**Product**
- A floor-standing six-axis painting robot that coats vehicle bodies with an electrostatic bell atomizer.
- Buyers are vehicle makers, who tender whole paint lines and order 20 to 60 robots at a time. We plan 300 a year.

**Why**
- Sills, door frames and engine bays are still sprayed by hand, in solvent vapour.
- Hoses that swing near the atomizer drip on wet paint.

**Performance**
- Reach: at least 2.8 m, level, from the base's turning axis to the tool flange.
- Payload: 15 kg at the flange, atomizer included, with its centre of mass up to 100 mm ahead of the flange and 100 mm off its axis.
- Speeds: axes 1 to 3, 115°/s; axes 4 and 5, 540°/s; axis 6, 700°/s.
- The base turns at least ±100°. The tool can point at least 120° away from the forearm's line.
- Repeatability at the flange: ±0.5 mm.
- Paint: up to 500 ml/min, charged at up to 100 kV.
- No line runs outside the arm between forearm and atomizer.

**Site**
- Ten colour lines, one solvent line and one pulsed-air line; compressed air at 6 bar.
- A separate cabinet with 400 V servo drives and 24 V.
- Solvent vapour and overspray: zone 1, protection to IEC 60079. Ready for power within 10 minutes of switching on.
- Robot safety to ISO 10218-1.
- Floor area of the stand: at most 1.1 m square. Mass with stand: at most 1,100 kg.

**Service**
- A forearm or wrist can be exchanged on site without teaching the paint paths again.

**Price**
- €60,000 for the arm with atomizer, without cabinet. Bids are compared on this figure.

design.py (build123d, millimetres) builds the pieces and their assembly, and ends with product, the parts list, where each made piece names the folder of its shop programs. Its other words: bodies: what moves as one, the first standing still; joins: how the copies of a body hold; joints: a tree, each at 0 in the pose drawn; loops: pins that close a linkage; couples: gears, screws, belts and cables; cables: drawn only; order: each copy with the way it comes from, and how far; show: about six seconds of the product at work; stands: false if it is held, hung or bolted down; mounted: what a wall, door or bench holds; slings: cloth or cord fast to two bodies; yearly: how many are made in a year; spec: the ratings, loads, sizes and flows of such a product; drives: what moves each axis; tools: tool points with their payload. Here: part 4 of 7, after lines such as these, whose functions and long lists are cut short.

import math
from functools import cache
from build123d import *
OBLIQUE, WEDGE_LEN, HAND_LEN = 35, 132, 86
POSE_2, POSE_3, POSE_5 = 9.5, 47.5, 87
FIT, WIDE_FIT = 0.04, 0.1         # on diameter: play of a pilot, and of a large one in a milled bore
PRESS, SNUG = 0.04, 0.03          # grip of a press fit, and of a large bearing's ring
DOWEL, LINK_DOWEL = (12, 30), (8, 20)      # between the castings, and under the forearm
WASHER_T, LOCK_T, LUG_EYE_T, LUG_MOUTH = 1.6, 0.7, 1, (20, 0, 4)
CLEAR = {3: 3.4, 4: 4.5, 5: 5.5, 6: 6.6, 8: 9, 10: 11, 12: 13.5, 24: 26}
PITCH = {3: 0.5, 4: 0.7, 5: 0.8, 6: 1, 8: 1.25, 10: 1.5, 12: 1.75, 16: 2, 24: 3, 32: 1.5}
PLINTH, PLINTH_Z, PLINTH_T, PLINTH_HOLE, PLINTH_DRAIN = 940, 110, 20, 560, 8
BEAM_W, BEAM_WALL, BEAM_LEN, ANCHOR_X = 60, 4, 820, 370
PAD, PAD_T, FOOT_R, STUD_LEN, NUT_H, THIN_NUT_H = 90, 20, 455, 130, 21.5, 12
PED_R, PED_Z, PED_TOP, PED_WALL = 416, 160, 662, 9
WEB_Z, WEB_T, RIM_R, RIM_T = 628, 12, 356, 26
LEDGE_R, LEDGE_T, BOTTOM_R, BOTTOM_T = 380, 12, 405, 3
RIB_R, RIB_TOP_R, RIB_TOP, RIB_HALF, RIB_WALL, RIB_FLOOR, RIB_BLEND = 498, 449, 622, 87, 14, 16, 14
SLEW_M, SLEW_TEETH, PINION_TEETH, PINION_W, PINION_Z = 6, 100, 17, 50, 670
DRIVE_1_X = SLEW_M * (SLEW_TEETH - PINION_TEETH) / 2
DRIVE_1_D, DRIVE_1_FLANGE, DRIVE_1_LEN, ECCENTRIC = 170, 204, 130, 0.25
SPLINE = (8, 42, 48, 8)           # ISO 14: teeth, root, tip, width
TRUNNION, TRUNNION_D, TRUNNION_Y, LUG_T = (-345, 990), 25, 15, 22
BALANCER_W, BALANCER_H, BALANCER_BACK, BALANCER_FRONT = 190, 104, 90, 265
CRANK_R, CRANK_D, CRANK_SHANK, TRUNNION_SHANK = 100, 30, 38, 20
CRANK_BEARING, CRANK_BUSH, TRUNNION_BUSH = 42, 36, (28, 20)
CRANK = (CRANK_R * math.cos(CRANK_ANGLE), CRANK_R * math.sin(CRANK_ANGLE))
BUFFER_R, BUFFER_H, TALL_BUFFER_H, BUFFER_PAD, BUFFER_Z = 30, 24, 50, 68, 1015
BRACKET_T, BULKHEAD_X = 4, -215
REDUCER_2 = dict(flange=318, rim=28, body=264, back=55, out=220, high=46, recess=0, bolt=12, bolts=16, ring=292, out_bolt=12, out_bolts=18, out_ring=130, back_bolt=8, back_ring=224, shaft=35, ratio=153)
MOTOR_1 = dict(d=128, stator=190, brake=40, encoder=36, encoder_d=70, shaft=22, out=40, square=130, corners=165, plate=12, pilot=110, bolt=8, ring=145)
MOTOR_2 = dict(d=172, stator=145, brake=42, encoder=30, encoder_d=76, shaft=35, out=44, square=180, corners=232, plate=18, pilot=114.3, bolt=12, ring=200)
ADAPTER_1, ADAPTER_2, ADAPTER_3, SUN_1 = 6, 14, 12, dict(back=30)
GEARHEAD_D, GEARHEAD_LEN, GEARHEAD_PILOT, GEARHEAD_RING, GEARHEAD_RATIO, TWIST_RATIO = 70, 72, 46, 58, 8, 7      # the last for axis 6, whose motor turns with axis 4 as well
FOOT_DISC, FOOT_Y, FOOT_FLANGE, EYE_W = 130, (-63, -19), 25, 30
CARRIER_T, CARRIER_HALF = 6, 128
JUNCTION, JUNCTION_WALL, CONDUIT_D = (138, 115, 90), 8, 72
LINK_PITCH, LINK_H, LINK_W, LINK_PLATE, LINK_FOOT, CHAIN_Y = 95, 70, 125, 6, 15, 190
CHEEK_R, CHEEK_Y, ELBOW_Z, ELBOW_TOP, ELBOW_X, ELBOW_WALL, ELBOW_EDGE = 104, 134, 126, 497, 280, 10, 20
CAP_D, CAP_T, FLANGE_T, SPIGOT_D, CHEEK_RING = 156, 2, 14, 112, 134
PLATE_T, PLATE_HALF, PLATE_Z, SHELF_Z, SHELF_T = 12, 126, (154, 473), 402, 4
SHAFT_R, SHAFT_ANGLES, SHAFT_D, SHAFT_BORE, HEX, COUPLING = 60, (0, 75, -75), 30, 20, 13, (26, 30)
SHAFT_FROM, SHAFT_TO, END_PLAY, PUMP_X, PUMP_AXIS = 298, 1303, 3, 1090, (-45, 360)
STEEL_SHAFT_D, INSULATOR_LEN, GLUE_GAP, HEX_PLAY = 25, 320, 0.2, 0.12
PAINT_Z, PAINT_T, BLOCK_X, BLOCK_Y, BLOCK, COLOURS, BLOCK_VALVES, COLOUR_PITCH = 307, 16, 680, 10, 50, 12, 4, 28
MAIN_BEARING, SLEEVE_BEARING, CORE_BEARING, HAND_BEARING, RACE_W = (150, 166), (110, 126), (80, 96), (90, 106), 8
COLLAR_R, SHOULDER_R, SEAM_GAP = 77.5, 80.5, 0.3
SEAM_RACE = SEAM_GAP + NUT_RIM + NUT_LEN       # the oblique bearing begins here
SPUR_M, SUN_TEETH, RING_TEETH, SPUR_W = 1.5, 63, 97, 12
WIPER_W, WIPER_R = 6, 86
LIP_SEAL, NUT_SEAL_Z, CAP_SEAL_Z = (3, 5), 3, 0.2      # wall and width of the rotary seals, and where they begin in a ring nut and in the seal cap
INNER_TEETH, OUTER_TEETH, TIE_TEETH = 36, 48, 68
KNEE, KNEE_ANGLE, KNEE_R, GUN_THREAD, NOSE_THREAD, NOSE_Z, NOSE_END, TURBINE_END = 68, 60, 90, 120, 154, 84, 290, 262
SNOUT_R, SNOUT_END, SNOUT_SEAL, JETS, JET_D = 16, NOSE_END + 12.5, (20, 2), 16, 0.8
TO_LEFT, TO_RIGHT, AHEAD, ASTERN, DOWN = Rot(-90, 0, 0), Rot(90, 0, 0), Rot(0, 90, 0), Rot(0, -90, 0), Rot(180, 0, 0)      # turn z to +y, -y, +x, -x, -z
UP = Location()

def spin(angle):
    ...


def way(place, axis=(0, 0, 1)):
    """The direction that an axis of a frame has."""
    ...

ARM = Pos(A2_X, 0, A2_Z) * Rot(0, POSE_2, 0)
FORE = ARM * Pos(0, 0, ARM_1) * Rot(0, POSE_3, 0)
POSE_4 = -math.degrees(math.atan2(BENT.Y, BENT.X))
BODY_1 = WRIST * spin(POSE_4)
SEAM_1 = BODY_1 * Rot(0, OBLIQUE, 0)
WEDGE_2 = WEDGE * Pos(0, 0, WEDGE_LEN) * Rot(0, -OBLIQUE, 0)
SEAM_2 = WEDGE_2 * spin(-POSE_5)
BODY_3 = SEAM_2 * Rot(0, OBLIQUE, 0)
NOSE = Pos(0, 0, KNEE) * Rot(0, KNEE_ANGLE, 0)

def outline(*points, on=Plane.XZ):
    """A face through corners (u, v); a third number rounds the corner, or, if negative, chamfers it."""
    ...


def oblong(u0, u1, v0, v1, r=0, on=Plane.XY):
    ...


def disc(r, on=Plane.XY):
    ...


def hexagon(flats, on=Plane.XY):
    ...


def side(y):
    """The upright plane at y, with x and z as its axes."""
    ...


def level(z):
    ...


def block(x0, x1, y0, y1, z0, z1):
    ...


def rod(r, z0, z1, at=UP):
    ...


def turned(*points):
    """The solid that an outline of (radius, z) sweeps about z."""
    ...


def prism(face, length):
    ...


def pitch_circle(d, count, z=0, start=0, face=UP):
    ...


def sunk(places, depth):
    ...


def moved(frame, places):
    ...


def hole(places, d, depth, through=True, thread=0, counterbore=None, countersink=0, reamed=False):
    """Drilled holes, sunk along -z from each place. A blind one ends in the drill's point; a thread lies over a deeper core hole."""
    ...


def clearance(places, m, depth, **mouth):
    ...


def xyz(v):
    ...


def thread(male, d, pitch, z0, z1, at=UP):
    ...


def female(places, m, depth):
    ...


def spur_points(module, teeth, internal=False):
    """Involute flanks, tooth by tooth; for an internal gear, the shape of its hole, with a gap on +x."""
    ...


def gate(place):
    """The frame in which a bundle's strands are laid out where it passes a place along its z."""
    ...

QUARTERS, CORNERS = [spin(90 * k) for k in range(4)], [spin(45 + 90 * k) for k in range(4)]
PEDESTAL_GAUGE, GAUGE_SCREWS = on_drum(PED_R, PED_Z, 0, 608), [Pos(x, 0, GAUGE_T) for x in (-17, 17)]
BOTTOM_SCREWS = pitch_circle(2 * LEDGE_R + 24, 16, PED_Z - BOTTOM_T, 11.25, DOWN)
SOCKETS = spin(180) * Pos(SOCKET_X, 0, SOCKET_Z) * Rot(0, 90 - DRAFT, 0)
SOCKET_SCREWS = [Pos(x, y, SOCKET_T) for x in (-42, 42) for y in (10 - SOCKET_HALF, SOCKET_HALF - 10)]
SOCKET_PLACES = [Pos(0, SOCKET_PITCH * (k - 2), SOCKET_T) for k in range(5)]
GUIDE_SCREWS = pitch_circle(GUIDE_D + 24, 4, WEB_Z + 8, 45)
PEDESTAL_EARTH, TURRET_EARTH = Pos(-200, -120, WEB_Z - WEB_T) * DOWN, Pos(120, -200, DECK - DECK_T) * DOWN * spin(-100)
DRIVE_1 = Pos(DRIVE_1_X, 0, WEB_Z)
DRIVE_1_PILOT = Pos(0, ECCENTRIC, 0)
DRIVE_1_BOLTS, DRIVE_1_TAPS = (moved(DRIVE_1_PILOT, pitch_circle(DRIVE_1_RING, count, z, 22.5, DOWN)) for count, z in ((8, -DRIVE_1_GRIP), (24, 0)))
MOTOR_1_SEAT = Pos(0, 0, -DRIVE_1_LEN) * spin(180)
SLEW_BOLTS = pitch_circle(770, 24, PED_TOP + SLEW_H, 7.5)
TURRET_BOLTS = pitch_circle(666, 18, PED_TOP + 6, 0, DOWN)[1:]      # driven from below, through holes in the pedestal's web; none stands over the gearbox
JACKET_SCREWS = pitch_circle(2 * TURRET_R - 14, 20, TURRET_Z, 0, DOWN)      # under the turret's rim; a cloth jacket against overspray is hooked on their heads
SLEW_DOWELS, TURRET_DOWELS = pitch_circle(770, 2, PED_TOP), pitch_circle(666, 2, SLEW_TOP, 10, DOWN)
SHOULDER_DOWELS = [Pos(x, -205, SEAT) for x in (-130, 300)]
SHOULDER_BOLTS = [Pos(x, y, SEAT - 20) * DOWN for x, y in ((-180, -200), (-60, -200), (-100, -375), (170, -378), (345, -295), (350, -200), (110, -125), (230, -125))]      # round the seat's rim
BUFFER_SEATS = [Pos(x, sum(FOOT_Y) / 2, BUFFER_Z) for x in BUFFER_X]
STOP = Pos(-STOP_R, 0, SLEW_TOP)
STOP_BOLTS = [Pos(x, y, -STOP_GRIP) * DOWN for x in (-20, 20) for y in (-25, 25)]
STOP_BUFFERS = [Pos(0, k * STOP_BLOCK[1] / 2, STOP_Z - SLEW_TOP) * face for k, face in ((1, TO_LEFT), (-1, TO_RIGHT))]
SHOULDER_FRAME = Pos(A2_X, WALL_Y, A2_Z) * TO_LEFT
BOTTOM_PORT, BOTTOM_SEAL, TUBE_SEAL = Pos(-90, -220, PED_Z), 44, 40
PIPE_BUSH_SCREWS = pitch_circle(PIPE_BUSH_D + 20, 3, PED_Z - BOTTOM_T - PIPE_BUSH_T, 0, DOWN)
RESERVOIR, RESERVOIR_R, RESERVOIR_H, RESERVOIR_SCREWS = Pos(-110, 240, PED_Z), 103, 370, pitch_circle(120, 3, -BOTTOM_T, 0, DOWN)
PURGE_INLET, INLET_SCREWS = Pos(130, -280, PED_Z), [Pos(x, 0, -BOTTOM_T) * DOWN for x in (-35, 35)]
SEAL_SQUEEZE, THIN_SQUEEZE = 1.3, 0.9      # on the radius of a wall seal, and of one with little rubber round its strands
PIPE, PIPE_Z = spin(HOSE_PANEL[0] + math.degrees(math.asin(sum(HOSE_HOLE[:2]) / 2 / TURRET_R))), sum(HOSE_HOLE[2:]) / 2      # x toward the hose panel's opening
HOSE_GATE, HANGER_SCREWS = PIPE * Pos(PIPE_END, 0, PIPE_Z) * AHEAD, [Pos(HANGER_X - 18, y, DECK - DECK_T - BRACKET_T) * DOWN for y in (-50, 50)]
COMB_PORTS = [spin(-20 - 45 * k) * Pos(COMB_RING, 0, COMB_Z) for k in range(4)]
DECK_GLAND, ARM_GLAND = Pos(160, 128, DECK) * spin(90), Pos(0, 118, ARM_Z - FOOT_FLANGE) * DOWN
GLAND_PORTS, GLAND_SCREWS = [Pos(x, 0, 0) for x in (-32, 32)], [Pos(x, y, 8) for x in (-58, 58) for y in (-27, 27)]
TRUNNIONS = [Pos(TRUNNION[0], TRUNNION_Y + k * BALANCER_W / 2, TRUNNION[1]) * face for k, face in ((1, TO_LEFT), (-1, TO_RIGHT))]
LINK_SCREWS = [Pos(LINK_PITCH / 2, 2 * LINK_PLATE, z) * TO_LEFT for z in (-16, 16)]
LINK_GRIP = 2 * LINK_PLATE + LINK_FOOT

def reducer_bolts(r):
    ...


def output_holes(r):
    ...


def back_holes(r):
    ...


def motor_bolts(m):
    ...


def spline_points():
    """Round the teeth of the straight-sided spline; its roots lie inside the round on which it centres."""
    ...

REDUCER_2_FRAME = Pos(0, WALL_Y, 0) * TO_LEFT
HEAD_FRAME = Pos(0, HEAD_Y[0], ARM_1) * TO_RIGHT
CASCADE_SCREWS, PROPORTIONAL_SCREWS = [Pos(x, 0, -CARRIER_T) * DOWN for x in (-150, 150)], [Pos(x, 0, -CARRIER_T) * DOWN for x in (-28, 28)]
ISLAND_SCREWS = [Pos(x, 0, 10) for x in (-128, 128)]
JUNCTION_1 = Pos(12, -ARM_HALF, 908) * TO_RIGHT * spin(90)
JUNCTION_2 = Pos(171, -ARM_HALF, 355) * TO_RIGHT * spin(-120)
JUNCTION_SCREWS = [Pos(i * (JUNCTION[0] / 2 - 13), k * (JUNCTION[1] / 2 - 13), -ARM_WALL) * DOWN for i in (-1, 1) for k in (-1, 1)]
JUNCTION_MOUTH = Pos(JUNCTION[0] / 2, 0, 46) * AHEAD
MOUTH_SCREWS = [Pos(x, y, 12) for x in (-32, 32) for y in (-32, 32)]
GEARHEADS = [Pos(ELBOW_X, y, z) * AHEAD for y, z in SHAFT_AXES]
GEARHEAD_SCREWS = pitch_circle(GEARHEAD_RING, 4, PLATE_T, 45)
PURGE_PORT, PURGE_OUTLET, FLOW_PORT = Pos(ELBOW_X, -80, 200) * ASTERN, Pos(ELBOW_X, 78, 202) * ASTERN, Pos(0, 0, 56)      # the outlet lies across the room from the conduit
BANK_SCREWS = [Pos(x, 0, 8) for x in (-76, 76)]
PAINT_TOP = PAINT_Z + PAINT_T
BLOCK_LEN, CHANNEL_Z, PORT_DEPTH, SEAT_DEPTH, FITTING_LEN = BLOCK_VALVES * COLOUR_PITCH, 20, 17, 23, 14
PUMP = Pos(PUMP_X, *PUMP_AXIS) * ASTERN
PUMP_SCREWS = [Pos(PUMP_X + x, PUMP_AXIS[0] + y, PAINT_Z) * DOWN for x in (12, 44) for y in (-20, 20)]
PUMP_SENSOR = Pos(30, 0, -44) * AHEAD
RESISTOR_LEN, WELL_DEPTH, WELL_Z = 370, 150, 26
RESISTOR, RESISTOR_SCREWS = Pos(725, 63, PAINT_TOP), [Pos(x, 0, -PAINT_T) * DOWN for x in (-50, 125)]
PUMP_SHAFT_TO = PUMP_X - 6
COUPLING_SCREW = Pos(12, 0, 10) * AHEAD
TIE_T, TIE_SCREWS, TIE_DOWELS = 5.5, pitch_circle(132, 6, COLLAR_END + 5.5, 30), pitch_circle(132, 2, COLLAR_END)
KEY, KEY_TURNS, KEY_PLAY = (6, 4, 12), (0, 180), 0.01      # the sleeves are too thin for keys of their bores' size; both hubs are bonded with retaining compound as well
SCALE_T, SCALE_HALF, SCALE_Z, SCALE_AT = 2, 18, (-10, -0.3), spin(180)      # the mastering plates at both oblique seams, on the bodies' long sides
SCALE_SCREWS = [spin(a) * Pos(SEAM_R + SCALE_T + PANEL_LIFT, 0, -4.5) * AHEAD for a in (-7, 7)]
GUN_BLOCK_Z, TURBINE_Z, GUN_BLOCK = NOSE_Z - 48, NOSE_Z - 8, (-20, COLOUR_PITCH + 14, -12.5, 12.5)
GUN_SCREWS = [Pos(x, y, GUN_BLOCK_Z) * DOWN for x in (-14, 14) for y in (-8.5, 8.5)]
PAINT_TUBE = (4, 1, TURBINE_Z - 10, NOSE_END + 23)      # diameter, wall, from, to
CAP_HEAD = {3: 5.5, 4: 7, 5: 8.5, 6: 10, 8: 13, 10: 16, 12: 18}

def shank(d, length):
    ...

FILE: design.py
def make_set_screw(d, length):
    """ISO 4026"""
    with BuildPart() as screw:
        revolve(outline((0, -length), (d / 2, -length, -0.15 * d), (d / 2, 0), (0, 0)), Axis.Z)
        extrude(hexagon(d / 2, level(-0.4 * length)), length, mode=Mode.SUBTRACT)
    return screw.part


def make_o_ring(bore, cord=3):
    return Solid.make_torus((bore + cord) / 2, cord / 2)


def make_wiper_ring():
    """A V-ring, drawn stretched onto the first body's neck; its lip runs on the ring nut and keeps overspray from the seal."""
    return turned((COLLAR_R, WIPER_W), (COLLAR_R, 2.5), (WIPER_R - 1, 0), (WIPER_R, 0), (WIPER_R, 1), (COLLAR_R + 4, 3), (WIPER_R - 2, 3.2), (WIPER_R - 2, WIPER_W))


def make_grommet(bore, groove, t):
    """For a plate t thick that lies under z = 0."""
    r, seat = bore / 2, groove / 2
    return turned((r, 2, 0.8), (seat + 3, 2, 1), (seat + 3, 0), (seat, 0), (seat, -t), (seat + 0.8, -t), (seat - 0.5, -t - 2), (r, -t - 2))


def make_wall_seal(d, t, lines, squeeze=SEAL_SQUEEZE):
    """A rubber bung for a hole in a wall t thick that lies under z = 0; the hole squeezes it, so that it grips each strand that passes."""
    waist = d / 2 + squeeze
    with BuildPart() as seal:
        revolve(outline((0, 3), (d / 2 + 3, 3, 1), (d / 2 + 3, 0), (waist, 0), (waist, -t), (waist + 0.2, -t), (d / 2 - 0.5, -t - 3), (0, -t - 3)), Axis.Z)
        add([rod(size / 2, -t - 3, 3, Pos(u, v, 0)) for u, v, size in lines], mode=Mode.SUBTRACT)
    return seal.part


def make_spacer(m, length):
    """A hexagon spacer with a stud below and a tapped hole above."""
    with BuildPart() as spacer:
        extrude(hexagon(CAP_HEAD[m]), length)
        add(turned(*shank(m, m + 2), (m / 2, 0), (0, 0)))
        add(rod(m / 2, length - 1.5 * m - 2, length), mode=Mode.SUBTRACT)
    return spacer.part


def spacer_threads(m, length):
    return thread(True, m, PITCH[m], 0, -m - 2) + female([Pos(0, 0, length)], m, 1.5 * m + 2)


def raceway(bore, outside, width, gap):
    r, rise = (bore + outside) / 4, (outside - bore) / 8
    land = r - 0.6 if gap < 0 else r + 0.6
    half = r + rise + gap - land
    return [(land, 0), (land, width / 2 - half), (r + rise + gap, width / 2), (land, width / 2 + half), (land, width)]


def make_inner_ring(bore, outside, width=RACE_W):
    return turned((bore / 2, 0, -0.3), *raceway(bore, outside, width, -0.02), (bore / 2, width, -0.3))


def make_outer_ring(bore, outside, width=RACE_W):
    return turned((outside / 2, 0, -0.3), *raceway(bore, outside, width, 0.02), (outside / 2, width, -0.3))


# ================================================================ bought drives
END_SHIELD = 13


def socket_length(m):
    return 18 if m["d"] > 100 else 11


def power_socket(m):
    return Pos(m["d"] / 2 + socket_length(m), 0, -m["stator"] + 14) * AHEAD


def signal_socket(m):
    return Pos(m["d"] / 2 + socket_length(m), 0, -m["stator"] - m["brake"] + END_SHIELD / 2) * AHEAD


def motor_socket(place, r, length):
    """A keyed round socket."""
    add(rod(r, -length - 3, 0, place))
    add(rod(r - 1.5, -4, 0, place) - place * block(r - 3, r, -1, 1, -4, 0), mode=Mode.SUBTRACT)


def make_stator(m):
    """A brushless servo's housing with its winding; the flange's face is z = 0."""
    r, shaft, back = m["d"] / 2, m["shaft"] / 2 + 0.03, -m["stator"]
    with BuildPart() as stator:
        revolve(outline((shaft, 0), (r, 0), (r, back, -1), (shaft, back), (shaft, back + 12), (0.55 * r + 0.5, back + 12), (0.55 * r + 0.5, -20), (shaft, -20)), Axis.Z)
        if "square" in m:
            extrude((oblong(-m["square"] / 2, m["square"] / 2, -m["square"] / 2, m["square"] / 2) & disc(m["corners"] / 2)) - disc(shaft), m["plate"], dir=(0, 0, -1))
            add(turned((shaft + 10, 0), (m["pilot"] / 2, 0), (m["pilot"] / 2, 3.5, -0.5), (shaft + 10, 3.5)))
            clearance(motor_bolts(m), m["bolt"], m["plate"] - 1)
        motor_socket(power_socket(m), 11 if r > 50 else 8, socket_length(m))
    return stator.part


def make_brake(m):
    """Springs close it when its 24 V fail."""
    top, foot = -m["stator"], -m["stator"] - m["brake"] + END_SHIELD
    return turned((m["shaft"] / 2 + 0.5, top), (m["d"] / 2, top, -1), (m["d"] / 2, foot, -1), (m["shaft"] / 2 + 0.5, foot))


def make_encoder(m):
    foot = -m["stator"] - m["brake"]
    with BuildPart() as encoder:
        revolve(outline((m["shaft"] / 2 + 0.5, foot + END_SHIELD), (m["d"] / 2, foot + END_SHIELD), (m["d"] / 2, foot, -0.5), (m["encoder_d"] / 2, foot), (m["encoder_d"] / 2, foot - m["encoder"], 3), (0, foot - m["encoder"]),
                        (0, foot - 12), (m["shaft"] / 2 + 0.5, foot - 12)), Axis.Z)
        motor_socket(signal_socket(m), 5.5, socket_length(m))
    return encoder.part


def feather(m):
    """The key in a motor's shaft."""
    half = round(m["shaft"] / 7)
    return block(0, m["shaft"] / 2 + 3, -half, half, 16, m["out"] - 2)


def make_rotor(m):
    r, shaft, back = 0.55 * m["d"] / 2, m["shaft"] / 2, -m["stator"]
    rotor = turned((0, m["out"]), (shaft, m["out"], -0.5), (shaft, -20.05), (r, -20.05), (r, back + 12.05), (shaft, back + 12.05), (shaft, back - m["brake"] - 10), (0, back - m["brake"] - 10))
    return rotor.fuse(feather(m)).solid() if "square" in m else rotor


def make_reducer_case(r, m):
    """A cycloidal reducer's case, with the pins of its ring gear and the outer races of its main bearings."""
    bore, back, seat = r["out"] / 2 + 0.03, -r["back"], m["pilot"] / 2 + 8 + FIT / 2
    with BuildPart() as case:
        revolve(outline((seat, back, -0.5), (r["body"] / 2, back, -1), (r["body"] / 2, 0), (r["flange"] / 2, 0, -0.5), (r["flange"] / 2, r["rim"], -1), (bore, r["rim"]), (bore, 12), (bore + 6, 6), (bore, 0),
                        (bore, back + 16), (m["shaft"] / 2 + 10, back + 16), (m["shaft"] / 2 + 10, back + 4), (seat, back + 4)), Axis.Z)
        clearance(reducer_bolts(r), r["bolt"], r["rim"] - 1)
        add([rod(r["back_bolt"] / 2, -14, 0, p) for p in back_holes(r)], mode=Mode.SUBTRACT)
    return case.part


def make_reducer_output(r, m):
    rim, back, top = r["out"] / 2, -r["back"] + 17, r["high"]
    face = [(SPIGOT_D / 2 + FIT / 2, top, -0.5), (SPIGOT_D / 2 + FIT / 2, top - r["recess"]), (0, top - r["recess"])] if r["recess"] else [(0, top)]
    with BuildPart() as output:
        revolve(outline((0, 10.05), (m["shaft"] / 2 + 8.05, 10.05), (m["shaft"] / 2 + 8.05, back), (rim, back), (rim, 0), (rim + 6, 6), (rim, 12), (rim, top, -1), *face), Axis.Z)
        add([rod(r["out_bolt"] / 2, -2 * r["out_bolt"], 0, p) for p in output_holes(r)], mode=Mode.SUBTRACT)
    return output.part


def make_reducer_input(r, m, adapter):
    """The input gear, keyed to the motor's shaft."""
    back, seat = -r["back"], Pos(0, 0, -r["back"] - adapter)
    with BuildPart() as gear:
        revolve(outline((m["shaft"] / 2, back + 1, -0.5), (m["shaft"] / 2 + 8, back + 1), (m["shaft"] / 2 + 8, 10), (0, 10), (0, back - adapter + m["out"]), (m["shaft"] / 2, back - adapter + m["out"])), Axis.Z)
        add([seat * Pos(0, 0, z) * feather(m) for z in (0, -12)], mode=Mode.SUBTRACT)
    return gear.part


def make_slew_gearbox():
    """Its pilot and flange are eccentric to its shaft, and the flange has 24 tapped holes: it is turned hole by hole to set the pinion's play, and bolted from below."""
    r, back, seat = DRIVE_1_D / 2 - FIT / 2, -DRIVE_1_LEN, MOTOR_1["pilot"] / 2 + FIT / 2
    with BuildPart() as case:
        revolve(outline((0, back), (r - 2, back, -1), (r - 2, 0), (50, 0), (50, 16), (45, 36, -2), (0, 36)), Axis.Z)
        add(DRIVE_1_PILOT * turned((0, -16), (r, -16, -0.5), (r, 0), (DRIVE_1_FLANGE / 2, 0), (DRIVE_1_FLANGE / 2, 16, -1), (0, 16)))
        revolve(outline((0, back), (seat, back), (seat, back + 4), (21, back + 4), (21, -109.05), (65, -109.05), (65, -19.95), (27.53, -19.95), (27.53, 36), (0, 36)), Axis.Z, mode=Mode.SUBTRACT)
        add([rod(4, -16, 0, p) for p in DRIVE_1_TAPS], mode=Mode.SUBTRACT)
        add([rod(MOTOR_1["bolt"] / 2, -16, 0, p) for p in MOTOR_1_TAPS], mode=Mode.SUBTRACT)
    return case.part


SLEW_SHAFT_END = PINION_Z + PINION_W - WEB_Z - 0.3
MOTOR_1_TAPS = sunk(moved(MOTOR_1_SEAT, motor_bolts(MOTOR_1)), MOTOR_1["plate"])


def make_slew_shaft():
    seat, root = PINION_Z - WEB_Z, (SPLINE[1] + SNUG) / 2
    with BuildPart() as shaft:
        revolve(outline((0, -83.95), (19.05, -83.95), (19.05, -109), (64, -109), (64, -20), (27.5, -20), (27.5, seat), (root, seat), (root, SLEW_SHAFT_END, -1), (0, SLEW_SHAFT_END)), Axis.Z)
        extrude(outline(*spline_points(), on=level(seat)), SLEW_SHAFT_END - seat - 1)
        add(rod(6, SLEW_SHAFT_END - 28, SLEW_SHAFT_END), mode=Mode.SUBTRACT)
    return shaft.part


def make_gearhead():
    r = GEARHEAD_D / 2
    with BuildPart() as case:
        revolve(outline((6, -GEARHEAD_LEN), (r, -GEARHEAD_LEN, -1), (r, 0, -0.5), (GEARHEAD_PILOT / 2, 0), (GEARHEAD_PILOT / 2, 10, -0.5), (8.03, 10), (8.03, -19.95), (26, -19.95), (26, -59.05), (6, -59.05)), Axis.Z)
        add([rod(2.5, -11, 0, p) for p in sunk(GEARHEAD_SCREWS, PLATE_T)], mode=Mode.SUBTRACT)
    return case.part


def make_gearhead_shaft():
    with BuildPart() as shaft:
        revolve(outline((0, -59), (25, -59), (25, -20), (8, -20), (8, SHAFT_FROM - ELBOW_X), (0, SHAFT_FROM - ELBOW_X)), Axis.Z)
        extrude(hexagon(HEX, level(SHAFT_FROM - ELBOW_X)), 20)
    return shaft.part


# ================================================================ other bought units
ROD_D = 32
CRANK_AT = (ARM * Pos(CRANK[0], TRUNNION_Y, CRANK[1])).position
PIVOT = Vector(TRUNNION[0], TRUNNION_Y, TRUNNION[1])
BALANCER, BALANCER_SPAN = Location(Plane(PIVOT, (0, 1, 0), CRANK_AT - PIVOT)), (CRANK_AT - PIVOT).length      # z along the rod, x across
BALANCER_TAPS = [Pos(k * BALANCER_W / 2, 0, 0) * face for k, face in ((1, AHEAD), (-1, ASTERN))]
PISTON_STROKE = (18, 120)      # from the trunnions


def make_balancer():
    with BuildPart() as housing:
        extrude(oblong(-BALANCER_W / 2, BALANCER_W / 2, -BALANCER_H / 2, BALANCER_H / 2, 20, level(-BALANCER_BACK)), BALANCER_BACK + BALANCER_FRONT)
        fillet(housing.edges().group_by(Axis.Z)[0] + housing.edges().group_by(Axis.Z)[-1], 10)
        add([rod(40.05, PISTON_STROKE[0] - 30, PISTON_STROKE[1] + 5), rod(ROD_D / 2 + 0.03, 0, BALANCER_FRONT + 1)], mode=Mode.SUBTRACT)
        add([rod(r, -depth, 0, p) for p in BALANCER_TAPS for r, depth in ((TRUNNION_D / 2, TRUNNION_SHANK), (8, TRUNNION_SHANK + 24))], mode=Mode.SUBTRACT)
    return housing.part


def make_balancer_rod():
    with BuildPart() as piston:
        add([rod(40, PISTON_STROKE[0] - 25, PISTON_STROKE[0]), rod(ROD_D / 2, 0, BALANCER_SPAN - 40), block(-13, 13, -13, 13, BALANCER_SPAN - 45, BALANCER_SPAN), rod(29, -EYE_W / 2, EYE_W / 2, Pos(0, 0, BALANCER_SPAN) * AHEAD)])
        add(rod((CRANK_BEARING - SNUG) / 2, -EYE_W, EYE_W, Pos(0, 0, BALANCER_SPAN) * AHEAD), mode=Mode.SUBTRACT)
    return piston.part


def make_buffer(height):
    return turned(*shank(10, 15), (5, 0), (BUFFER_R, 0), (BUFFER_R, height, 4), (0, height))


def make_connector():
    return turned((13, -12), (16, -12, -0.6), (16, 0), (19.5, 0), (19.5, 6, -1), (17, 6), (17, 12), (19, 12, -1), (19, 34, -1), (13, 34), (13, 14), (0, 14), (0, -4), (13, -4))


def make_purge_switch():
    """It compares the motor rooms with what its stem is open to: the air outside, or, as the flow switch, the far side of the outlet's orifice."""
    with BuildPart() as switch:
        revolve(outline(*shank(12, 10), (6, 0), (12, 0), (12, 48, 2), (6, 48), (6, 60), (0, 60)), Axis.Z)
        extrude(hexagon(27), 10)
    return switch.part


def make_purge_valve():
    """The purge air enters its windows, and leaves by a measuring orifice, a sprung disc and a flame arrester; the port in its back feels the drop across the orifice."""
    back = FLOW_PORT.position.Z
    with BuildPart() as valve:
        revolve(outline(*shank(32, 11), (16, 0), (22, 0), (22, back, -2), (0, back)), Axis.Z)
        extrude(hexagon(46), 10)
        add([rod(13, -11, 42), rod(6, -11, 0, FLOW_PORT), *[rod(8, -14, 1, window) for window in pitch_circle(44, 4, 32, 0, AHEAD)]], mode=Mode.SUBTRACT)
    return valve.part


INLET_PORTS = [Pos(x, 0, 60) for x in (-32, -14, 4)]


def make_purge_inlet():
    """A regulator, a flushing valve, and round that a needle which makes up for leaks."""
    with BuildPart() as valve:
        extrude(oblong(-48, 48, -26, 26, 4), 60)
        add(rod(15, 60, 105, Pos(30, 0, 0)))
        add([rod(3, -12, 0, p) for p in sunk(INLET_SCREWS, BOTTOM_T)], mode=Mode.SUBTRACT)
    return valve.part


def make_air_reservoir():
    """If the mains air fails, its check valve shuts, and it feeds the turbine's bearing for 45 s."""
    with BuildPart() as reservoir:
        revolve(outline((0, 0), (72, 0), (72, 16), (RESERVOIR_R, 40, 30), (RESERVOIR_R, RESERVOIR_H, 50), (0, RESERVOIR_H)), Axis.Z)
        add([rod(3, -12, 0, p) for p in sunk(RESERVOIR_SCREWS, BOTTOM_T)], mode=Mode.SUBTRACT)
    return reservoir.part


def make_pressure_sensor():
    with BuildPart() as sensor:
        revolve(outline(*shank(12, 10), (6, 0), (8, 0), (8, 36, -1), (0, 36)), Axis.Z)
        extrude(hexagon(19), 8)
    return sensor.part


def make_resistor():
    """Potted; it limits what the cascade and its cable can feed into a spark. The cable's bare core plugs into the floor of a deep, greased well."""
    with BuildPart() as resistor:
        extrude(oblong(-RESISTOR_LEN / 2, RESISTOR_LEN / 2, -12, 12, 3), WELL_Z + 12)
        add([rod(6.1, 0, WELL_DEPTH, Pos(-RESISTOR_LEN / 2, 0, WELL_Z) * AHEAD), *[rod(3, -12, 0, p) for p in sunk(RESISTOR_SCREWS, PAINT_T)]], mode=Mode.SUBTRACT)
    return resistor.part


TWIN_GLAND_H = 46


def make_twin_gland():
    with BuildPart() as gland:
        extrude(oblong(-66, 66, -35, 35, 8), 8)
        with Locations(*GLAND_PORTS):
            add(turned((0, 0), (26, 0), (26, 18), (29, 18, -1), (29, TWIN_GLAND_H, -2), (0, TWIN_GLAND_H)))
        hole(sunk(GLAND_PORTS, -TWIN_GLAND_H), 40, TWIN_GLAND_H)
        clearance(GLAND_SCREWS, 6, 8)
    return gland.part


GLAND_LEN = 72


def make_conduit_flange():
    with BuildPart() as flange:
        extrude(oblong(-40, 40, -40, 40, 6), 12)
        add(turned((0, 12), (37, 12), (37, 24), (0, 24)))
        hole([Pos(0, 0, 24)], 50, 24)
        clearance(MOUTH_SCREWS, 5, 11)
    return flange.part


def make_conduit_collar():
    """Its claw catches behind the conduit's first rib."""
    return turned((25, 24), (38, 24, -1), (38, 30), (40.3, 30, -1), (40.3, 44), (39, 45), (39, 48), (40.3, 49), (40.3, GLAND_LEN, -2), (CONDUIT_D / 2, GLAND_LEN), (CONDUIT_D / 2, 41.4), (33, 41.4), (33, 38), (CONDUIT_D / 2, 38), (CONDUIT_D / 2, 30), (25, 30))


CONDUIT_LEADS, CONDUIT_BOW, RIB_PITCH = (125, 100), 165, 12      # it bows outward, which gives it the slack for the whole range of axis 3
CONDUIT_ENDS = [JUNCTION_1 * JUNCTION_MOUTH * Pos(0, 0, 30), ARM.inverse() * FORE * JUNCTION_2 * JUNCTION_MOUTH * Pos(0, 0, 30)]


@cache
def conduit_line():
    """Straight out of each collar, and one bow between."""
    mouths = [end * Pos(0, 0, GLAND_LEN - 28) for end in CONDUIT_ENDS]
    a, b = ([(Pos(0, -out, 0) * mouth * Pos(0, 0, lead)).position for lead, out in ((0, 0), (CONDUIT_LEADS[0], 0), (CONDUIT_LEADS[1], CONDUIT_BOW))] for mouth in mouths)
    return Wire([Edge.make_line(CONDUIT_ENDS[0].position, a[0]), Edge.make_bezier(*a, *b[::-1]), Edge.make_line(b[0], CONDUIT_ENDS[1].position)])


def make_conduit():
    line = conduit_line()
    ribs = round((line.length - 8) / RIB_PITCH)
    stations = [Plane(line @ s, z_dir=line % s) for k in range(ribs + 1) for s in [k / ribs * (1 - 8 / line.length)]]
    with BuildPart() as conduit:
        sweep(disc(CONDUIT_D / 2 - 4, stations[0]), line)
        add([Location(s) * turned((0, 0), (CONDUIT_D / 2, 0, -1.5), (CONDUIT_D / 2, 8, -1.5), (0, 8)) for s in stations])
        sweep(disc(CONDUIT_D / 2 - 5.5, stations[0]), line, mode=Mode.SUBTRACT)
    return conduit.part


def make_chain_link():
    """The forked cheeks of one link snap over the pins of the one before."""
    r, t = LINK_H / 2, LINK_PLATE
    with BuildPart() as cheek:
        extrude(oblong(-r, LINK_PITCH - 22, -r, r, 0, side(t)) & oblong(-r, 200, -r, r, r, side(t)), t)
        extrude(oblong(22, LINK_PITCH + r, -r, r, 0, side(2 * t)) & oblong(-100, LINK_PITCH + r, -r, r, r, side(2 * t)), t)
        add([rod(r + 0.5, -1, t + 0.2, Pos(LINK_PITCH, 0, 0) * TO_LEFT), rod(r + 0.5, t, 2 * t + 1, TO_LEFT), rod(10.1, -1, t + 1, TO_LEFT)], mode=Mode.SUBTRACT)
        add(rod(10, 0.5, t + 1, Pos(LINK_PITCH, 0, 0) * TO_LEFT))
    with BuildPart() as link:
        add([cheek.part, cheek.part.mirror(side(LINK_W / 2))])
        add([block(LINK_PITCH / 2 - 11, LINK_PITCH / 2 + 11, t, LINK_W - t, z, z + 6) for z in (-r, r - 6)])
    return link.part


def make_end_link():
    with BuildPart() as link:
        add(make_chain_link())
        extrude(oblong(LINK_PITCH / 2 - 11, LINK_PITCH / 2 + 11, -28, 28, 3, side(0)), LINK_FOOT)
        add([rod(CLEAR[8] / 2, -LINK_GRIP, 0, p) for p in LINK_SCREWS] + [rod(7, 1, LINK_W, p) for p in LINK_SCREWS], mode=Mode.SUBTRACT)
    return link.part


def valve_row(count, pitch, half, foot, high, ends, m):
    """Solenoid valves side by side on a base that two screws hold."""
    with BuildPart() as row:
        extrude(oblong(ends[0].position.X - 1.3 * m, ends[1].position.X + 1.3 * m, -half, half, 3), foot)
        with Locations(*[Pos(pitch * (k - (count - 1) / 2), 0, 0) for k in range(count)]):
            add(block(0.5 - pitch / 2, pitch / 2 - 0.5, -half, half, foot, high).fuse(*[rod(pitch / 3, high, high + 7, Pos(0, y, 0)) for y in (-half / 2, half / 2)]))
        clearance(ends, m, foot)
    return row.part


ISLAND_PITCH, ISLAND_H = 28, 46


def make_valve_island():
    return valve_row(8, ISLAND_PITCH, 36, 10, ISLAND_H, ISLAND_SCREWS, 6)


def make_valve_bank():
    return valve_row(8, 17, 22, 8, 38, BANK_SCREWS, 4)


def make_cascade():
    """The potted high-voltage multiplier."""
    with BuildPart() as cascade:
        extrude(oblong(-170, 170, -32, 32, 8), 14)
        add(rod(34, -135, 135, Pos(0, 0, 44) * AHEAD))
        add(rod(12, 130, 165, Pos(0, 0, 44) * ASTERN))
        add([rod(3, -12, 0, p) for p in sunk(CASCADE_SCREWS, CARRIER_T)], mode=Mode.SUBTRACT)
    return cascade.part


def make_proportional_valve():
    with BuildPart() as valve:
        extrude(oblong(-38, 38, -26, 26, 4), 36)
        extrude(oblong(-26, 26, -26, 26, 6, level(36)), 46)
        add([rod(3, -12, 0, p) for p in sunk(PROPORTIONAL_SCREWS, CARRIER_T)], mode=Mode.SUBTRACT)
    return valve.part


def make_air_regulator():
    """Fed from the reservoir through no solenoid, so that the turbine's bearing keeps its air while the rotor runs down."""
    with BuildPart() as regulator:
        extrude(oblong(-38, 38, -26, 26, 4), 36)
        revolve(outline((0, 36), (25, 36), (25, 100, 12), (0, 100)), Axis.Z)
        add([rod(3, -12, 0, p) for p in sunk(PROPORTIONAL_SCREWS, CARRIER_T)], mode=Mode.SUBTRACT)
    return regulator.part


def make_colour_valve():
    """A cartridge whose head screws home, while its nose only squeezes an O-ring; inside it a needle, lifted by pilot air, shuts the bore."""
    nose = 1.5 - SEAT_DEPTH
    with BuildPart() as valve:
        revolve(outline((0, 2.5 - PORT_DEPTH), (2, 2.5 - PORT_DEPTH), (2, nose), (4.2, nose), (4.2, nose + 1.5), (3.5, nose + 2), (3.5, -12), (6, -12, -0.6), (6, 0), (12, 0, -1), (12, 48, -2), (4, 48), (4, 58), (0, 58)), Axis.Z)
        add(rod(1.75, -5, 5, Pos(0, 0, -PORT_DEPTH) * TO_LEFT), mode=Mode.SUBTRACT)
        extrude(disc(13, level(38)) - hexagon(21, level(38)), 10, dir=(0, 0, 1), mode=Mode.SUBTRACT)
    return valve.part


def make_hose_fitting():
    with BuildPart() as fitting:
        extrude(hexagon(13), 6)
        revolve(outline(*shank(6, 8), (3, 0), (5.5, 0), (5.5, FITTING_LEN, -0.5), (0, FITTING_LEN)), Axis.Z)
        add(rod(1.5, -8, FITTING_LEN), mode=Mode.SUBTRACT)
    return fitting.part


ELBOW_MOUTH = Pos(16, 0, 9) * AHEAD


def make_elbow_fitting():
    """Its head swivels on its stud."""
    reach, _, high = ELBOW_MOUTH.position
    with BuildPart() as fitting:
        extrude(hexagon(13), 3)
        revolve(outline(*shank(6, 8), (3, 0), (6, 0), (6, high + 6, -1), (0, high + 6)), Axis.Z)
        add(rod(5.5, -reach, 0, ELBOW_MOUTH))
        add([rod(1.7, -8, high + 2), rod(1.5, -reach, 0, ELBOW_MOUTH)], mode=Mode.SUBTRACT)
    return fitting.part


PUMP_LEN, PUMP_FOOT = 56, [PUMP.inverse() * p for p in sunk(PUMP_SCREWS, PAINT_T)]


def make_gear_pump():
    """Three lapped plates round two gears; a bypass valve in them opens at 15 bar, or by pilot air for flushing."""
    low = PAINT_TOP - PUMP_AXIS[1]
    with BuildPart() as pump:
        extrude(outline((low, -30), (30, -30, 18), (30, 30, 18), (low, 30), on=level(-PUMP_LEN)), PUMP_LEN)
        add([rod(8.03, -46, 1), rod(14.5, -34.05, -21.95), rod(6, -11, 0, PUMP_SENSOR), *[rod(3, -12, 0, p) for p in PUMP_FOOT]], mode=Mode.SUBTRACT)
    return pump.part

def make_pump_gear():
    with BuildPart() as gear:
        add([rod(8, -45, PUMP_X - PUMP_SHAFT_TO), prism(outline(*spur_points(1.75, 14), on=level(-34)), 12)])
        extrude(hexagon(HEX, level(PUMP_X - PUMP_SHAFT_TO)), 20)
    return gear.part


AIR_PORT = Pos(0, -41, TURBINE_Z)
DRIVE_PORT, BEARING_PORT, BRAKE_PORT, PICKUP_PORT, CHARGE_PORT = (Pos(x, y, TURBINE_Z) for x, y in ((-16, -24), (14, -24), (-16, 24), (-4, 26), (8, 26)))


def make_turbine():
    """The air bearing and its housing; its back takes the lines and has a port for the shaping air, and it exhausts backward through the wrist's liner."""
    bore = PAINT_TUBE[0] / 2 + 0.05
    with BuildPart() as case:
        revolve(outline((bore, TURBINE_Z, -0.5), (52.98, TURBINE_Z), (52.98, NOSE_Z - 4), (36, NOSE_Z - 4), (36, TURBINE_END - 3, -1), (SNOUT_R, TURBINE_END - 3), (SNOUT_R, SNOUT_END, -1),
                        (SNOUT_SEAL[0] / 2, SNOUT_END), (SNOUT_SEAL[0] / 2, SNOUT_END + 1.3), (8.5, SNOUT_END + 1.3), (8.5, NOSE_END + 10.8), (13.03, NOSE_END + 10.8), (13.03, 140.05), (29, 140.05), (29, 127.95), (bore, 127.95)), Axis.Z)
        add([rod(3, -1, 5, AIR_PORT), *[rod(2, -12, 0, p) for p in sunk(GUN_SCREWS, TURBINE_Z - GUN_BLOCK_Z)]], mode=Mode.SUBTRACT)
        add([rod(size / 2, 0, 8, port) for port, size in ((DRIVE_PORT, 7), (BEARING_PORT, 6), (BRAKE_PORT, 4), (PICKUP_PORT, 3), (CHARGE_PORT, 5))], mode=Mode.SUBTRACT)
    return case.part


def make_turbine_rotor():
    """A hollow shaft, which turns round the paint tube."""
    return turned((3, 128), (28, 128), (28, 140), (13, 140), (13, NOSE_END + 10), (5, NOSE_END + 10), (5, NOSE_END + 20, -0.5), (3, NOSE_END + 20))

# ================================================================ where each copy stands, in the order of assembly
places, bodies, joins = {}, {"base": []}, []


def at(body, name, *spots):
    """Places copies of a piece on a body, and gives their names."""
    known = places.setdefault(name, [])
    copies = [f"{name}-{len(known) + k + 1}" for k in range(len(spots))]
    known.extend(spots)
    bodies.setdefault(body, []).extend(copies)
    return copies


def put(copies, frame=UP, travel=200):
    """A step: the copies come in against the z of a frame."""
    return [{"put": copies, "from": xyz(way(frame)), "travel": travel}]


def fit(body, name, spot, frame=None, travel=200):
    return put(at(body, name, spot), spot if frame is None else frame, travel)


def screws(body, name, frame, spots, travel=0):
    """One step for each direction in which the copies are driven."""
    steps = {}
    for copy, spot in zip(at(body, name, *moved(frame, spots)), moved(frame, spots)):
        steps.setdefault(tuple(round(v, 3) + 0 for v in way(spot)), put([], spot, travel or int(name.split("x")[-1]) + 2)[0])["put"].append(copy)
    return list(steps.values())


def reached(body, name, frame, spots, lift, *through):
    """Copies that come through an opening, one by one, past points of the frame."""
    steps = []
    for copy, spot in zip(at(body, name, *moved(frame, spots)), spots):
        points = [spot.position, (spot * Pos(0, 0, lift)).position]
        for p in through:
            points.append(Vector(*[old if new is None else new for old, new in zip(points[-1], p)]))
        steps.append({"put": [copy], "path": [xyz(way(frame, b - a)) for a, b in zip(points, points[1:]) if (b - a).length > 0.01]})
    return steps


def group(name, steps, frame=UP, travel=200):
    return [{"group": name, "steps": steps}, *put(["@" + name], frame, travel)]


def join(how, first, *others):
    joins.extend([first, other, how] for other in others)


def bearing(name, inner_body, outer_body, spot):
    return at(inner_body, name + " inner ring", spot) + at(outer_body, name + " outer ring", spot)


def retain(body, d, spot):
    return [{"put": at(body, f"Retaining ring {d}", spot), "in_place": "wound"}]


def lip_seal(body, name, host, spot):
    """Pressed into the last copy of its host, from the bearing's side."""
    return fixed("press", f"{host}-{len(places[host])}", fit(body, name, spot, spot * DOWN, 12))


def servo(name, body, rotor, spot, angle=0):
    return [c for part in ("stator", "brake", "encoder") for c in at(body, f"{name} {part}", spot)] + at(rotor, name + " rotor", spot * spin(angle))


def main_drive(name, r, m, adapter, frame, fixed, moving):
    """Reducer, adapter and motor, bolted together on the bench."""
    rotor, seat, thick = name.lower() + " rotor", frame * Pos(0, 0, -r["back"] - adapter) * spin(MOTOR_TURN[name]), adapter + m["plate"]
    return [*put(at(fixed, name + " reducer case", frame) + at(moving[0], name + " reducer output", moving[1]) + at(rotor, name + " reducer input", frame * spin(MOTOR_TURN[name]))),
            *fit(fixed, name + " adapter", frame, frame * DOWN, 60),
            *screws(fixed, f"Screw M{r['back_bolt']}x{5 * math.ceil((adapter + 8) / 5)}", frame, sunk(back_holes(r), -adapter)),
            *put(servo(name + " motor", fixed, rotor, seat), frame * DOWN, 80),
            *screws(fixed, f"Screw M{m['bolt']}x{10 * (thick // 10)}", seat, motor_bolts(m))]


def earth(body, frame, spot, *through):
    """A screw of its own for an earth lug, on a serrated washer that bites through the paint."""
    stack = (("Lock washer", 0), ("Earth lug", LOCK_T), ("Screw M6x12", LOCK_T + LUG_EYE_T))
    return [step for name, lift in stack for step in reached(body, name, frame, sunk([spot], -lift), 100, *through)]


def dowels(body, host, spots):
    """Pressed in until their ends stand 3 mm beyond the places."""
    copies = at(body, "Dowel", *sunk(spots, 5))
    join("press", host, *copies)
    return put(copies, spots[0], 12)


def joint_dowels(body, host, spots, size=DOWEL):
    """Pressed in by half their length, they locate the next link and carry its shear."""
    copies = at(body, f"Dowel {size[0]}x{size[1]}", *sunk(spots, size[1] / 2))
    join("press", host, *copies)
    return put(copies, spots[0], size[1])


def diamond_pin(body, host, first, second, size):
    """It stands in for the second dowel of a pair. Its lands lie square to the line between the two, so that it only clocks what the first has placed."""
    copies = at(body, f"Diamond pin {size[0]}x{size[1]}", Location(Plane(second.position, way(second).cross(second.position - first.position), way(second))))
    join("press", host, *copies)
    return put(copies, second, size[1])


def locating_pins(body, host, spots, size=DOWEL):
    return joint_dowels(body, host, spots[:1], size) + diamond_pin(body, host, *sunk(spots, size[1] / 2), size)


def fixed(how, host, steps):
    """Steps whose copies are joined to a host."""
    join(how, host, *[copy for step in steps for copy in step["put"]])
    return steps


def gauge_pad(body, spot):
    return fit(body, "Gauge pad", spot, travel=10) + screws(body, "Countersunk screw M4x12", spot, GAUGE_SCREWS)


def cartridge_valves(body, frame, seats):
    """Each on one O-ring under its nose and one under its head."""
    return [*screws(body, "Seat seal", frame, sunk(seats, SEAT_DEPTH - 0.75), 30), *screws(body, "Head seal", frame, sunk(seats, 0.75), 10), *screws(body, "Colour valve", frame, seats, 25)]


def keys(body, seat):
    return [step for a in KEY_TURNS for step in fit(body, "Key", SLEEVE * spin(a) * Pos(seat[0], 0, seat[1]), SLEEVE * spin(a) * AHEAD, 10)]


def hose_chain(name, links, first, last):
    """The end on the turret's thin bracket has nuts."""
    names = [first, *[f"{name} link {k}" for k in range(2, len(links))], last]
    copies = [at(body, "End link" if body in (first, last) else "Chain link", spot)[0] for body, spot in zip(names, links)]
    nuts = screws(first, "Nut M8", links[0], [p * DOWN for p in sunk(LINK_SCREWS, LINK_GRIP + BRACKET_T)], 11) if first == "turret" else []
    return [*put(copies[:1], TO_LEFT, 150), *screws(first, "Screw M8x40" if nuts else "Screw M8x35", links[0], LINK_SCREWS, 150), *nuts, *[{"put": [c], "in_place": "opened"} for c in copies[1:]], *screws(last, "Screw M8x35", links[-1], LINK_SCREWS, 150)]


def meshing(angle, toward, teeth, other_teeth):
    """The angle of a gear that meshes with one which stands at an angle, and lies in a direction from it."""
    return toward + 180 - (0.5 - (toward - angle) * teeth / 360) * 360 / other_teeth


MOTOR_TURN = {"Shoulder": 180, "Elbow": -90}      # of their sockets
ROLL_PINION = POSE_4 * RING_TEETH / PINION_TEETH % (360 / PINION_TEETH)
SLEEVE_TIMES = [POSE_5 + (k + 0.5) * 360 / OUTER_TEETH for k in range(OUTER_TEETH)]
SLEEVES = min(SLEEVE_TIMES, key=lambda s: abs((meshing(POSE_4 + s, 0, SUN_TEETH, PINION_TEETH) - ROLL_PINION + 10) % (360 / PINION_TEETH) - 10))      # timed to slide past the roll pinion
SLEEVE, HALF_TOOTH = BODY_1 * spin(SLEEVES), 180 / INNER_TEETH
IDLER_1, IDLER_2 = SEAM_1 * spin(SLEEVES + HALF_TOOTH), WEDGE_2 * spin(SLEEVES - POSE_5 + 2 * HALF_TOOTH) * DOWN
FLANGE, SEAM_3 = BODY_3 * spin(SLEEVES - 21 * HALF_TOOTH), SEAM_2 * DOWN
GUN = FLANGE * Pos(0, 0, HAND_LEN)
SPRAY = GUN * NOSE
PINION_ANGLES = [ROLL_PINION] + [meshing(POSE_4 + SLEEVES, a, SUN_TEETH, PINION_TEETH) for a in SHAFT_ANGLES[1:]]
LINES = ["roll", "bend", "twist", "pump"]
GEARMOTORS = [("Gearhead", "Wrist motor", 1, GEARHEAD_RATIO), ("Gearhead", "Wrist motor", 2, GEARHEAD_RATIO),
              ("Twist gearhead", "Twist motor", 1, TWIST_RATIO), ("Gearhead", "Wrist motor", 3, GEARHEAD_RATIO)]      # of each line: names, copy and ratio
LINE_FRAMES = [FORE * g * spin(a) for g, a in zip(GEARHEADS, PINION_ANGLES + [0])]
SOCKET_TURNS = (-60, -135, -90, -90)
HEAD, FORWARD = ARM * HEAD_FRAME, FORE * AHEAD


def line_shaft(k, name, end):
    """An insulating shaft with a coupling bonded into each end; gives its steps, and those that lock its rear and its front on their hexagons."""
    body, frame = LINES[k] + " shaft", max((LINE_FRAMES[k] * spin(60 * n) for n in range(6)), key=lambda f: way(f, (1, 0, 0)).dot(way(FORE)))
    rear, front = frame * Pos(0, 0, SHAFT_FROM + END_PLAY - ELBOW_X), frame * Pos(0, 0, end - END_PLAY - ELBOW_X) * DOWN
    start, rest = rear * Pos(0, 0, COUPLING[0] + GLUE_GAP), []
    tube = first = at(body, "Shaft insulator" if name == "Wrist shaft" else name, start)
    if name == "Wrist shaft":
        joiner, tube = at(body, "Shaft joiner", start * Pos(0, 0, INSULATOR_LEN)), at(body, name, start * Pos(0, 0, INSULATOR_LEN + GLUE_GAP))
        join("glue", joiner[0], *first, *tube)
        rest = put(joiner, start, 40) + put(tube, start, 40)
    ends = at(body, "Shaft coupling", rear, front)
    join("glue", first[0], ends[0])
    join("glue", tube[0], ends[1])
    locks = [screws(body, "Set screw M8x8", coupling, sunk([COUPLING_SCREW], 4 - HEX / 2)) for coupling in (rear, front)]
    return put(first) + rest + put(ends[:1], rear * DOWN, 40) + put(ends[1:], front * DOWN, 40), *locks


def gearmotor(k):
    case, (gearhead, motor, _, _) = FORE * GEARHEADS[k], GEARMOTORS[k]
    return at("forearm", gearhead, case) + at(LINES[k] + " shaft", gearhead + " shaft", LINE_FRAMES[k]) + servo(motor, "forearm", LINES[k] + " rotor", case * Pos(0, 0, -GEARHEAD_LEN) * spin(SOCKET_TURNS[k]))


def oblique_joint(carrier, wedge_body, seam):
    """Sleeve, seal, nut, bearing, tie ring and mastering plate on the collar of the first or the third body."""
    nut = seam * Pos(0, 0, SEAM_RACE) * DOWN
    return [*fixed("press", carrier.capitalize() + "-1", fit(carrier, "Seal sleeve", seam, travel=30)),
            *group(carrier + " nut", fit(wedge_body, "Ring nut", nut) + lip_seal(wedge_body, "Seam seal", "Ring nut", nut * Pos(0, 0, NUT_SEAL_Z)), seam, 40),
            *put(bearing("Main bearing", carrier, wedge_body, seam * Pos(0, 0, SEAM_RACE)), seam, 30), *dowels(carrier, carrier.capitalize() + "-1", moved(seam, TIE_DOWELS[:1])),
            *diamond_pin(carrier, carrier.capitalize() + "-1", *sunk(moved(seam, TIE_DOWELS), 5), (3, 8)),
            *fit(carrier, "Tie ring", seam, travel=30), *screws(carrier, "Screw M4x12", seam, TIE_SCREWS),
            *fit(carrier, "Mastering plate", seam * SCALE_AT, seam * SCALE_AT * AHEAD, 10), *screws(carrier, "Button screw M3x6", seam * SCALE_AT, SCALE_SCREWS)]


def junction(body, link, spot):
    frame, mouth = link * spot, link * spot * JUNCTION_MOUTH
    return [*fit(body, "Junction housing", frame, travel=40), *reached(body, "Screw M6x20", link, moved(spot, JUNCTION_SCREWS), 150, (450, None, None)), *put(at(body, "Conduit flange", mouth), mouth, 30),
            *screws(body, "Screw M5x20", mouth, MOUTH_SCREWS), *put(at(body, "Conduit collar", mouth), mouth, 30)]


BEAM_AT = Pos(0, BEAM_LEN / 2, (PLINTH_Z - PLINTH_T) / 2)
FEET = [c * Pos(FOOT_R, 0, 0) for c in CORNERS]
pipe_steps = [
    *fit("turret", "Hose pipe", PIPE), *fixed("weld", "Hose pipe-1", fit("turret", "Pipe hanger", PIPE, HOSE_GATE, 160) + fit("turret", "Cable comb", UP, DOWN, 470)),
    *screws("turret", "Comb grommet", UP, COMB_PORTS, 12)]
bottom_steps = [
    *fit("base", "Bottom plate", UP), *fixed("press", "Bottom plate-1", fit("base", "Bottom seal", gate(BOTTOM_PORT), travel=20)),
    *fit("base", "Air reservoir", RESERVOIR, travel=20), *fit("base", "Purge inlet valve", PURGE_INLET, travel=20),
    *screws("base", "Screw M6x12", UP, moved(RESERVOIR, RESERVOIR_SCREWS) + moved(PURGE_INLET, INLET_SCREWS))]
pedestal_steps = [
    *fit("base", "Pedestal", UP),
    *fit("base", "Media guide", UP), *screws("base", "Washer M6", UP, GUIDE_SCREWS, 10), *screws("base", "Screw M6x20", UP, sunk(GUIDE_SCREWS, -WASHER_T)),
    *earth("base", UP, PEDESTAL_EARTH, (None, None, 0)),
    *fit("base", "Connector plate", SOCKETS, travel=30), *screws("base", "Screw M6x12", SOCKETS, SOCKET_SCREWS), *screws("base", "Connector", SOCKETS, SOCKET_PLACES, 20),
    *put(at("base", "Slew gearbox", DRIVE_1) + at("slew pinion", "Slew gearbox shaft", DRIVE_1) + at("slew rotor", "Slew gearbox input", DRIVE_1 * MOTOR_1_SEAT * Pos(0, 0, ADAPTER_1 + SUN_1["back"]))),
    *screws("base", "Washer M8", DRIVE_1, DRIVE_1_BOLTS, 10), *screws("base", "Screw M8x25", DRIVE_1, sunk(DRIVE_1_BOLTS, -WASHER_T)),
    *put(servo("Slew motor", "base", "slew rotor", DRIVE_1 * MOTOR_1_SEAT), DOWN, 400), *screws("base", "Screw M8x25", DRIVE_1 * MOTOR_1_SEAT, motor_bolts(MOTOR_1)),
    *fixed("press", "Slew gearbox shaft-1", fit("slew pinion", "Slew pinion", Pos(DRIVE_1_X, 0, PINION_Z), travel=60)), *fit("slew pinion", "End washer", Pos(DRIVE_1_X, 0, PINION_Z + PINION_W), travel=20),
    *screws("slew pinion", "Screw M12x30", UP, [Pos(DRIVE_1_X, 0, PINION_Z + PINION_W + 6)]),
    *joint_dowels("base", "Pedestal-1", SLEW_DOWELS), *put(at("base", "Slewing ring outer", UP) + at("turret", "Slewing ring inner", UP)), *screws("base", "Screw M12x70", UP, SLEW_BOLTS),
    *group("turret", [*fit("turret", "Turret", UP), *screws("turret", "Screw M6x8", UP, JACKET_SCREWS), *earth("turret", UP, TURRET_EARTH, (None, None, 0)),
                      *joint_dowels("turret", "Turret-1", TURRET_DOWELS), *locating_pins("turret", "Turret-1", SHOULDER_DOWELS),
                      *fit("turret", "Shoulder housing", UP), *reached("turret", "Screw M12x40", UP, SHOULDER_BOLTS, 120, (0, None, None), (None, -460, None)),
                      {"group": "hose pipe", "steps": pipe_steps}, {"put": ["@hose pipe"], "path": [[0, 0, -60], xyz(way(PIPE, (-103, 0, 0))), [0, 0, -220]]},
                      *screws("turret", "Screw M8x12", PIPE, HANGER_SCREWS),
                      *group("stop block", fit("turret", "Stop block", STOP) + screws("turret", "Tall buffer", STOP, STOP_BUFFERS, 30), DOWN, 40),
                      *screws("turret", "Screw M12x80", STOP, STOP_BOLTS)], UP, 620),
    *screws("turret", "Screw M12x80", UP, TURRET_BOLTS, 150),
    *group("bottom plate", bottom_steps, DOWN, RESERVOIR_H + 30), *screws("base", "Screw M6x12", UP, BOTTOM_SCREWS),
    *fit("base", "Pipe bush", UP, DOWN, 50), *screws("base", "Washer M6", UP, PIPE_BUSH_SCREWS, 10), *screws("base", "Screw M6x12", UP, sunk(PIPE_BUSH_SCREWS, -WASHER_T))]

base_steps = [
    *[step for q in QUARTERS for step in fit("base", "Plinth beam", q * Pos(BEAM_W / 2, 0, 0) * BEAM_AT)],
    *fit("base", "Plinth plate", Pos(0, 0, PLINTH_Z - PLINTH_T)),
    *put(at("base", "Foot pad", *[Pos(f.position.X, f.position.Y, PLINTH_Z) for f in FEET])),
    *put(at("base", "Levelling stud", *sunk(FEET, -PLINTH_Z - 1 - STUD_LEN))),
    *put(at("base", "Thin nut M24", *sunk(FEET, -PLINTH_Z - PAD_T))),      # locks the stud in its pad
    *put(at("base", "Thin nut M24", *sunk(FEET, THIN_NUT_H - PED_Z))),
    *group("pedestal", pedestal_steps),
    *[step for c in CORNERS for step in reached("base", "Nut M24", c, [Pos(FOOT_R, 0, PED_Z + RIB_FLOOR)], 75, (700, None, None))]]

turret_steps = [
    *fixed("press", "Turret-1", screws("turret", "Trunnion bush", UP, sunk(TRUNNIONS, -5), 30)),
    *group("shoulder drive", main_drive("Shoulder", REDUCER_2, MOTOR_2, ADAPTER_2, SHOULDER_FRAME, "turret", ("arm", ARM * REDUCER_2_FRAME)), SHOULDER_FRAME, 320),
    *screws("turret", "Screw M12x50", SHOULDER_FRAME, reducer_bolts(REDUCER_2)),
    *fit("turret", "Tall buffer", BUFFER_SEATS[0], travel=30), *fit("turret", "Buffer", BUFFER_SEATS[1], travel=30),
    *fit("turret", "Twin gland", DECK_GLAND, travel=20), *screws("turret", "Screw M6x20", DECK_GLAND, GLAND_SCREWS)]
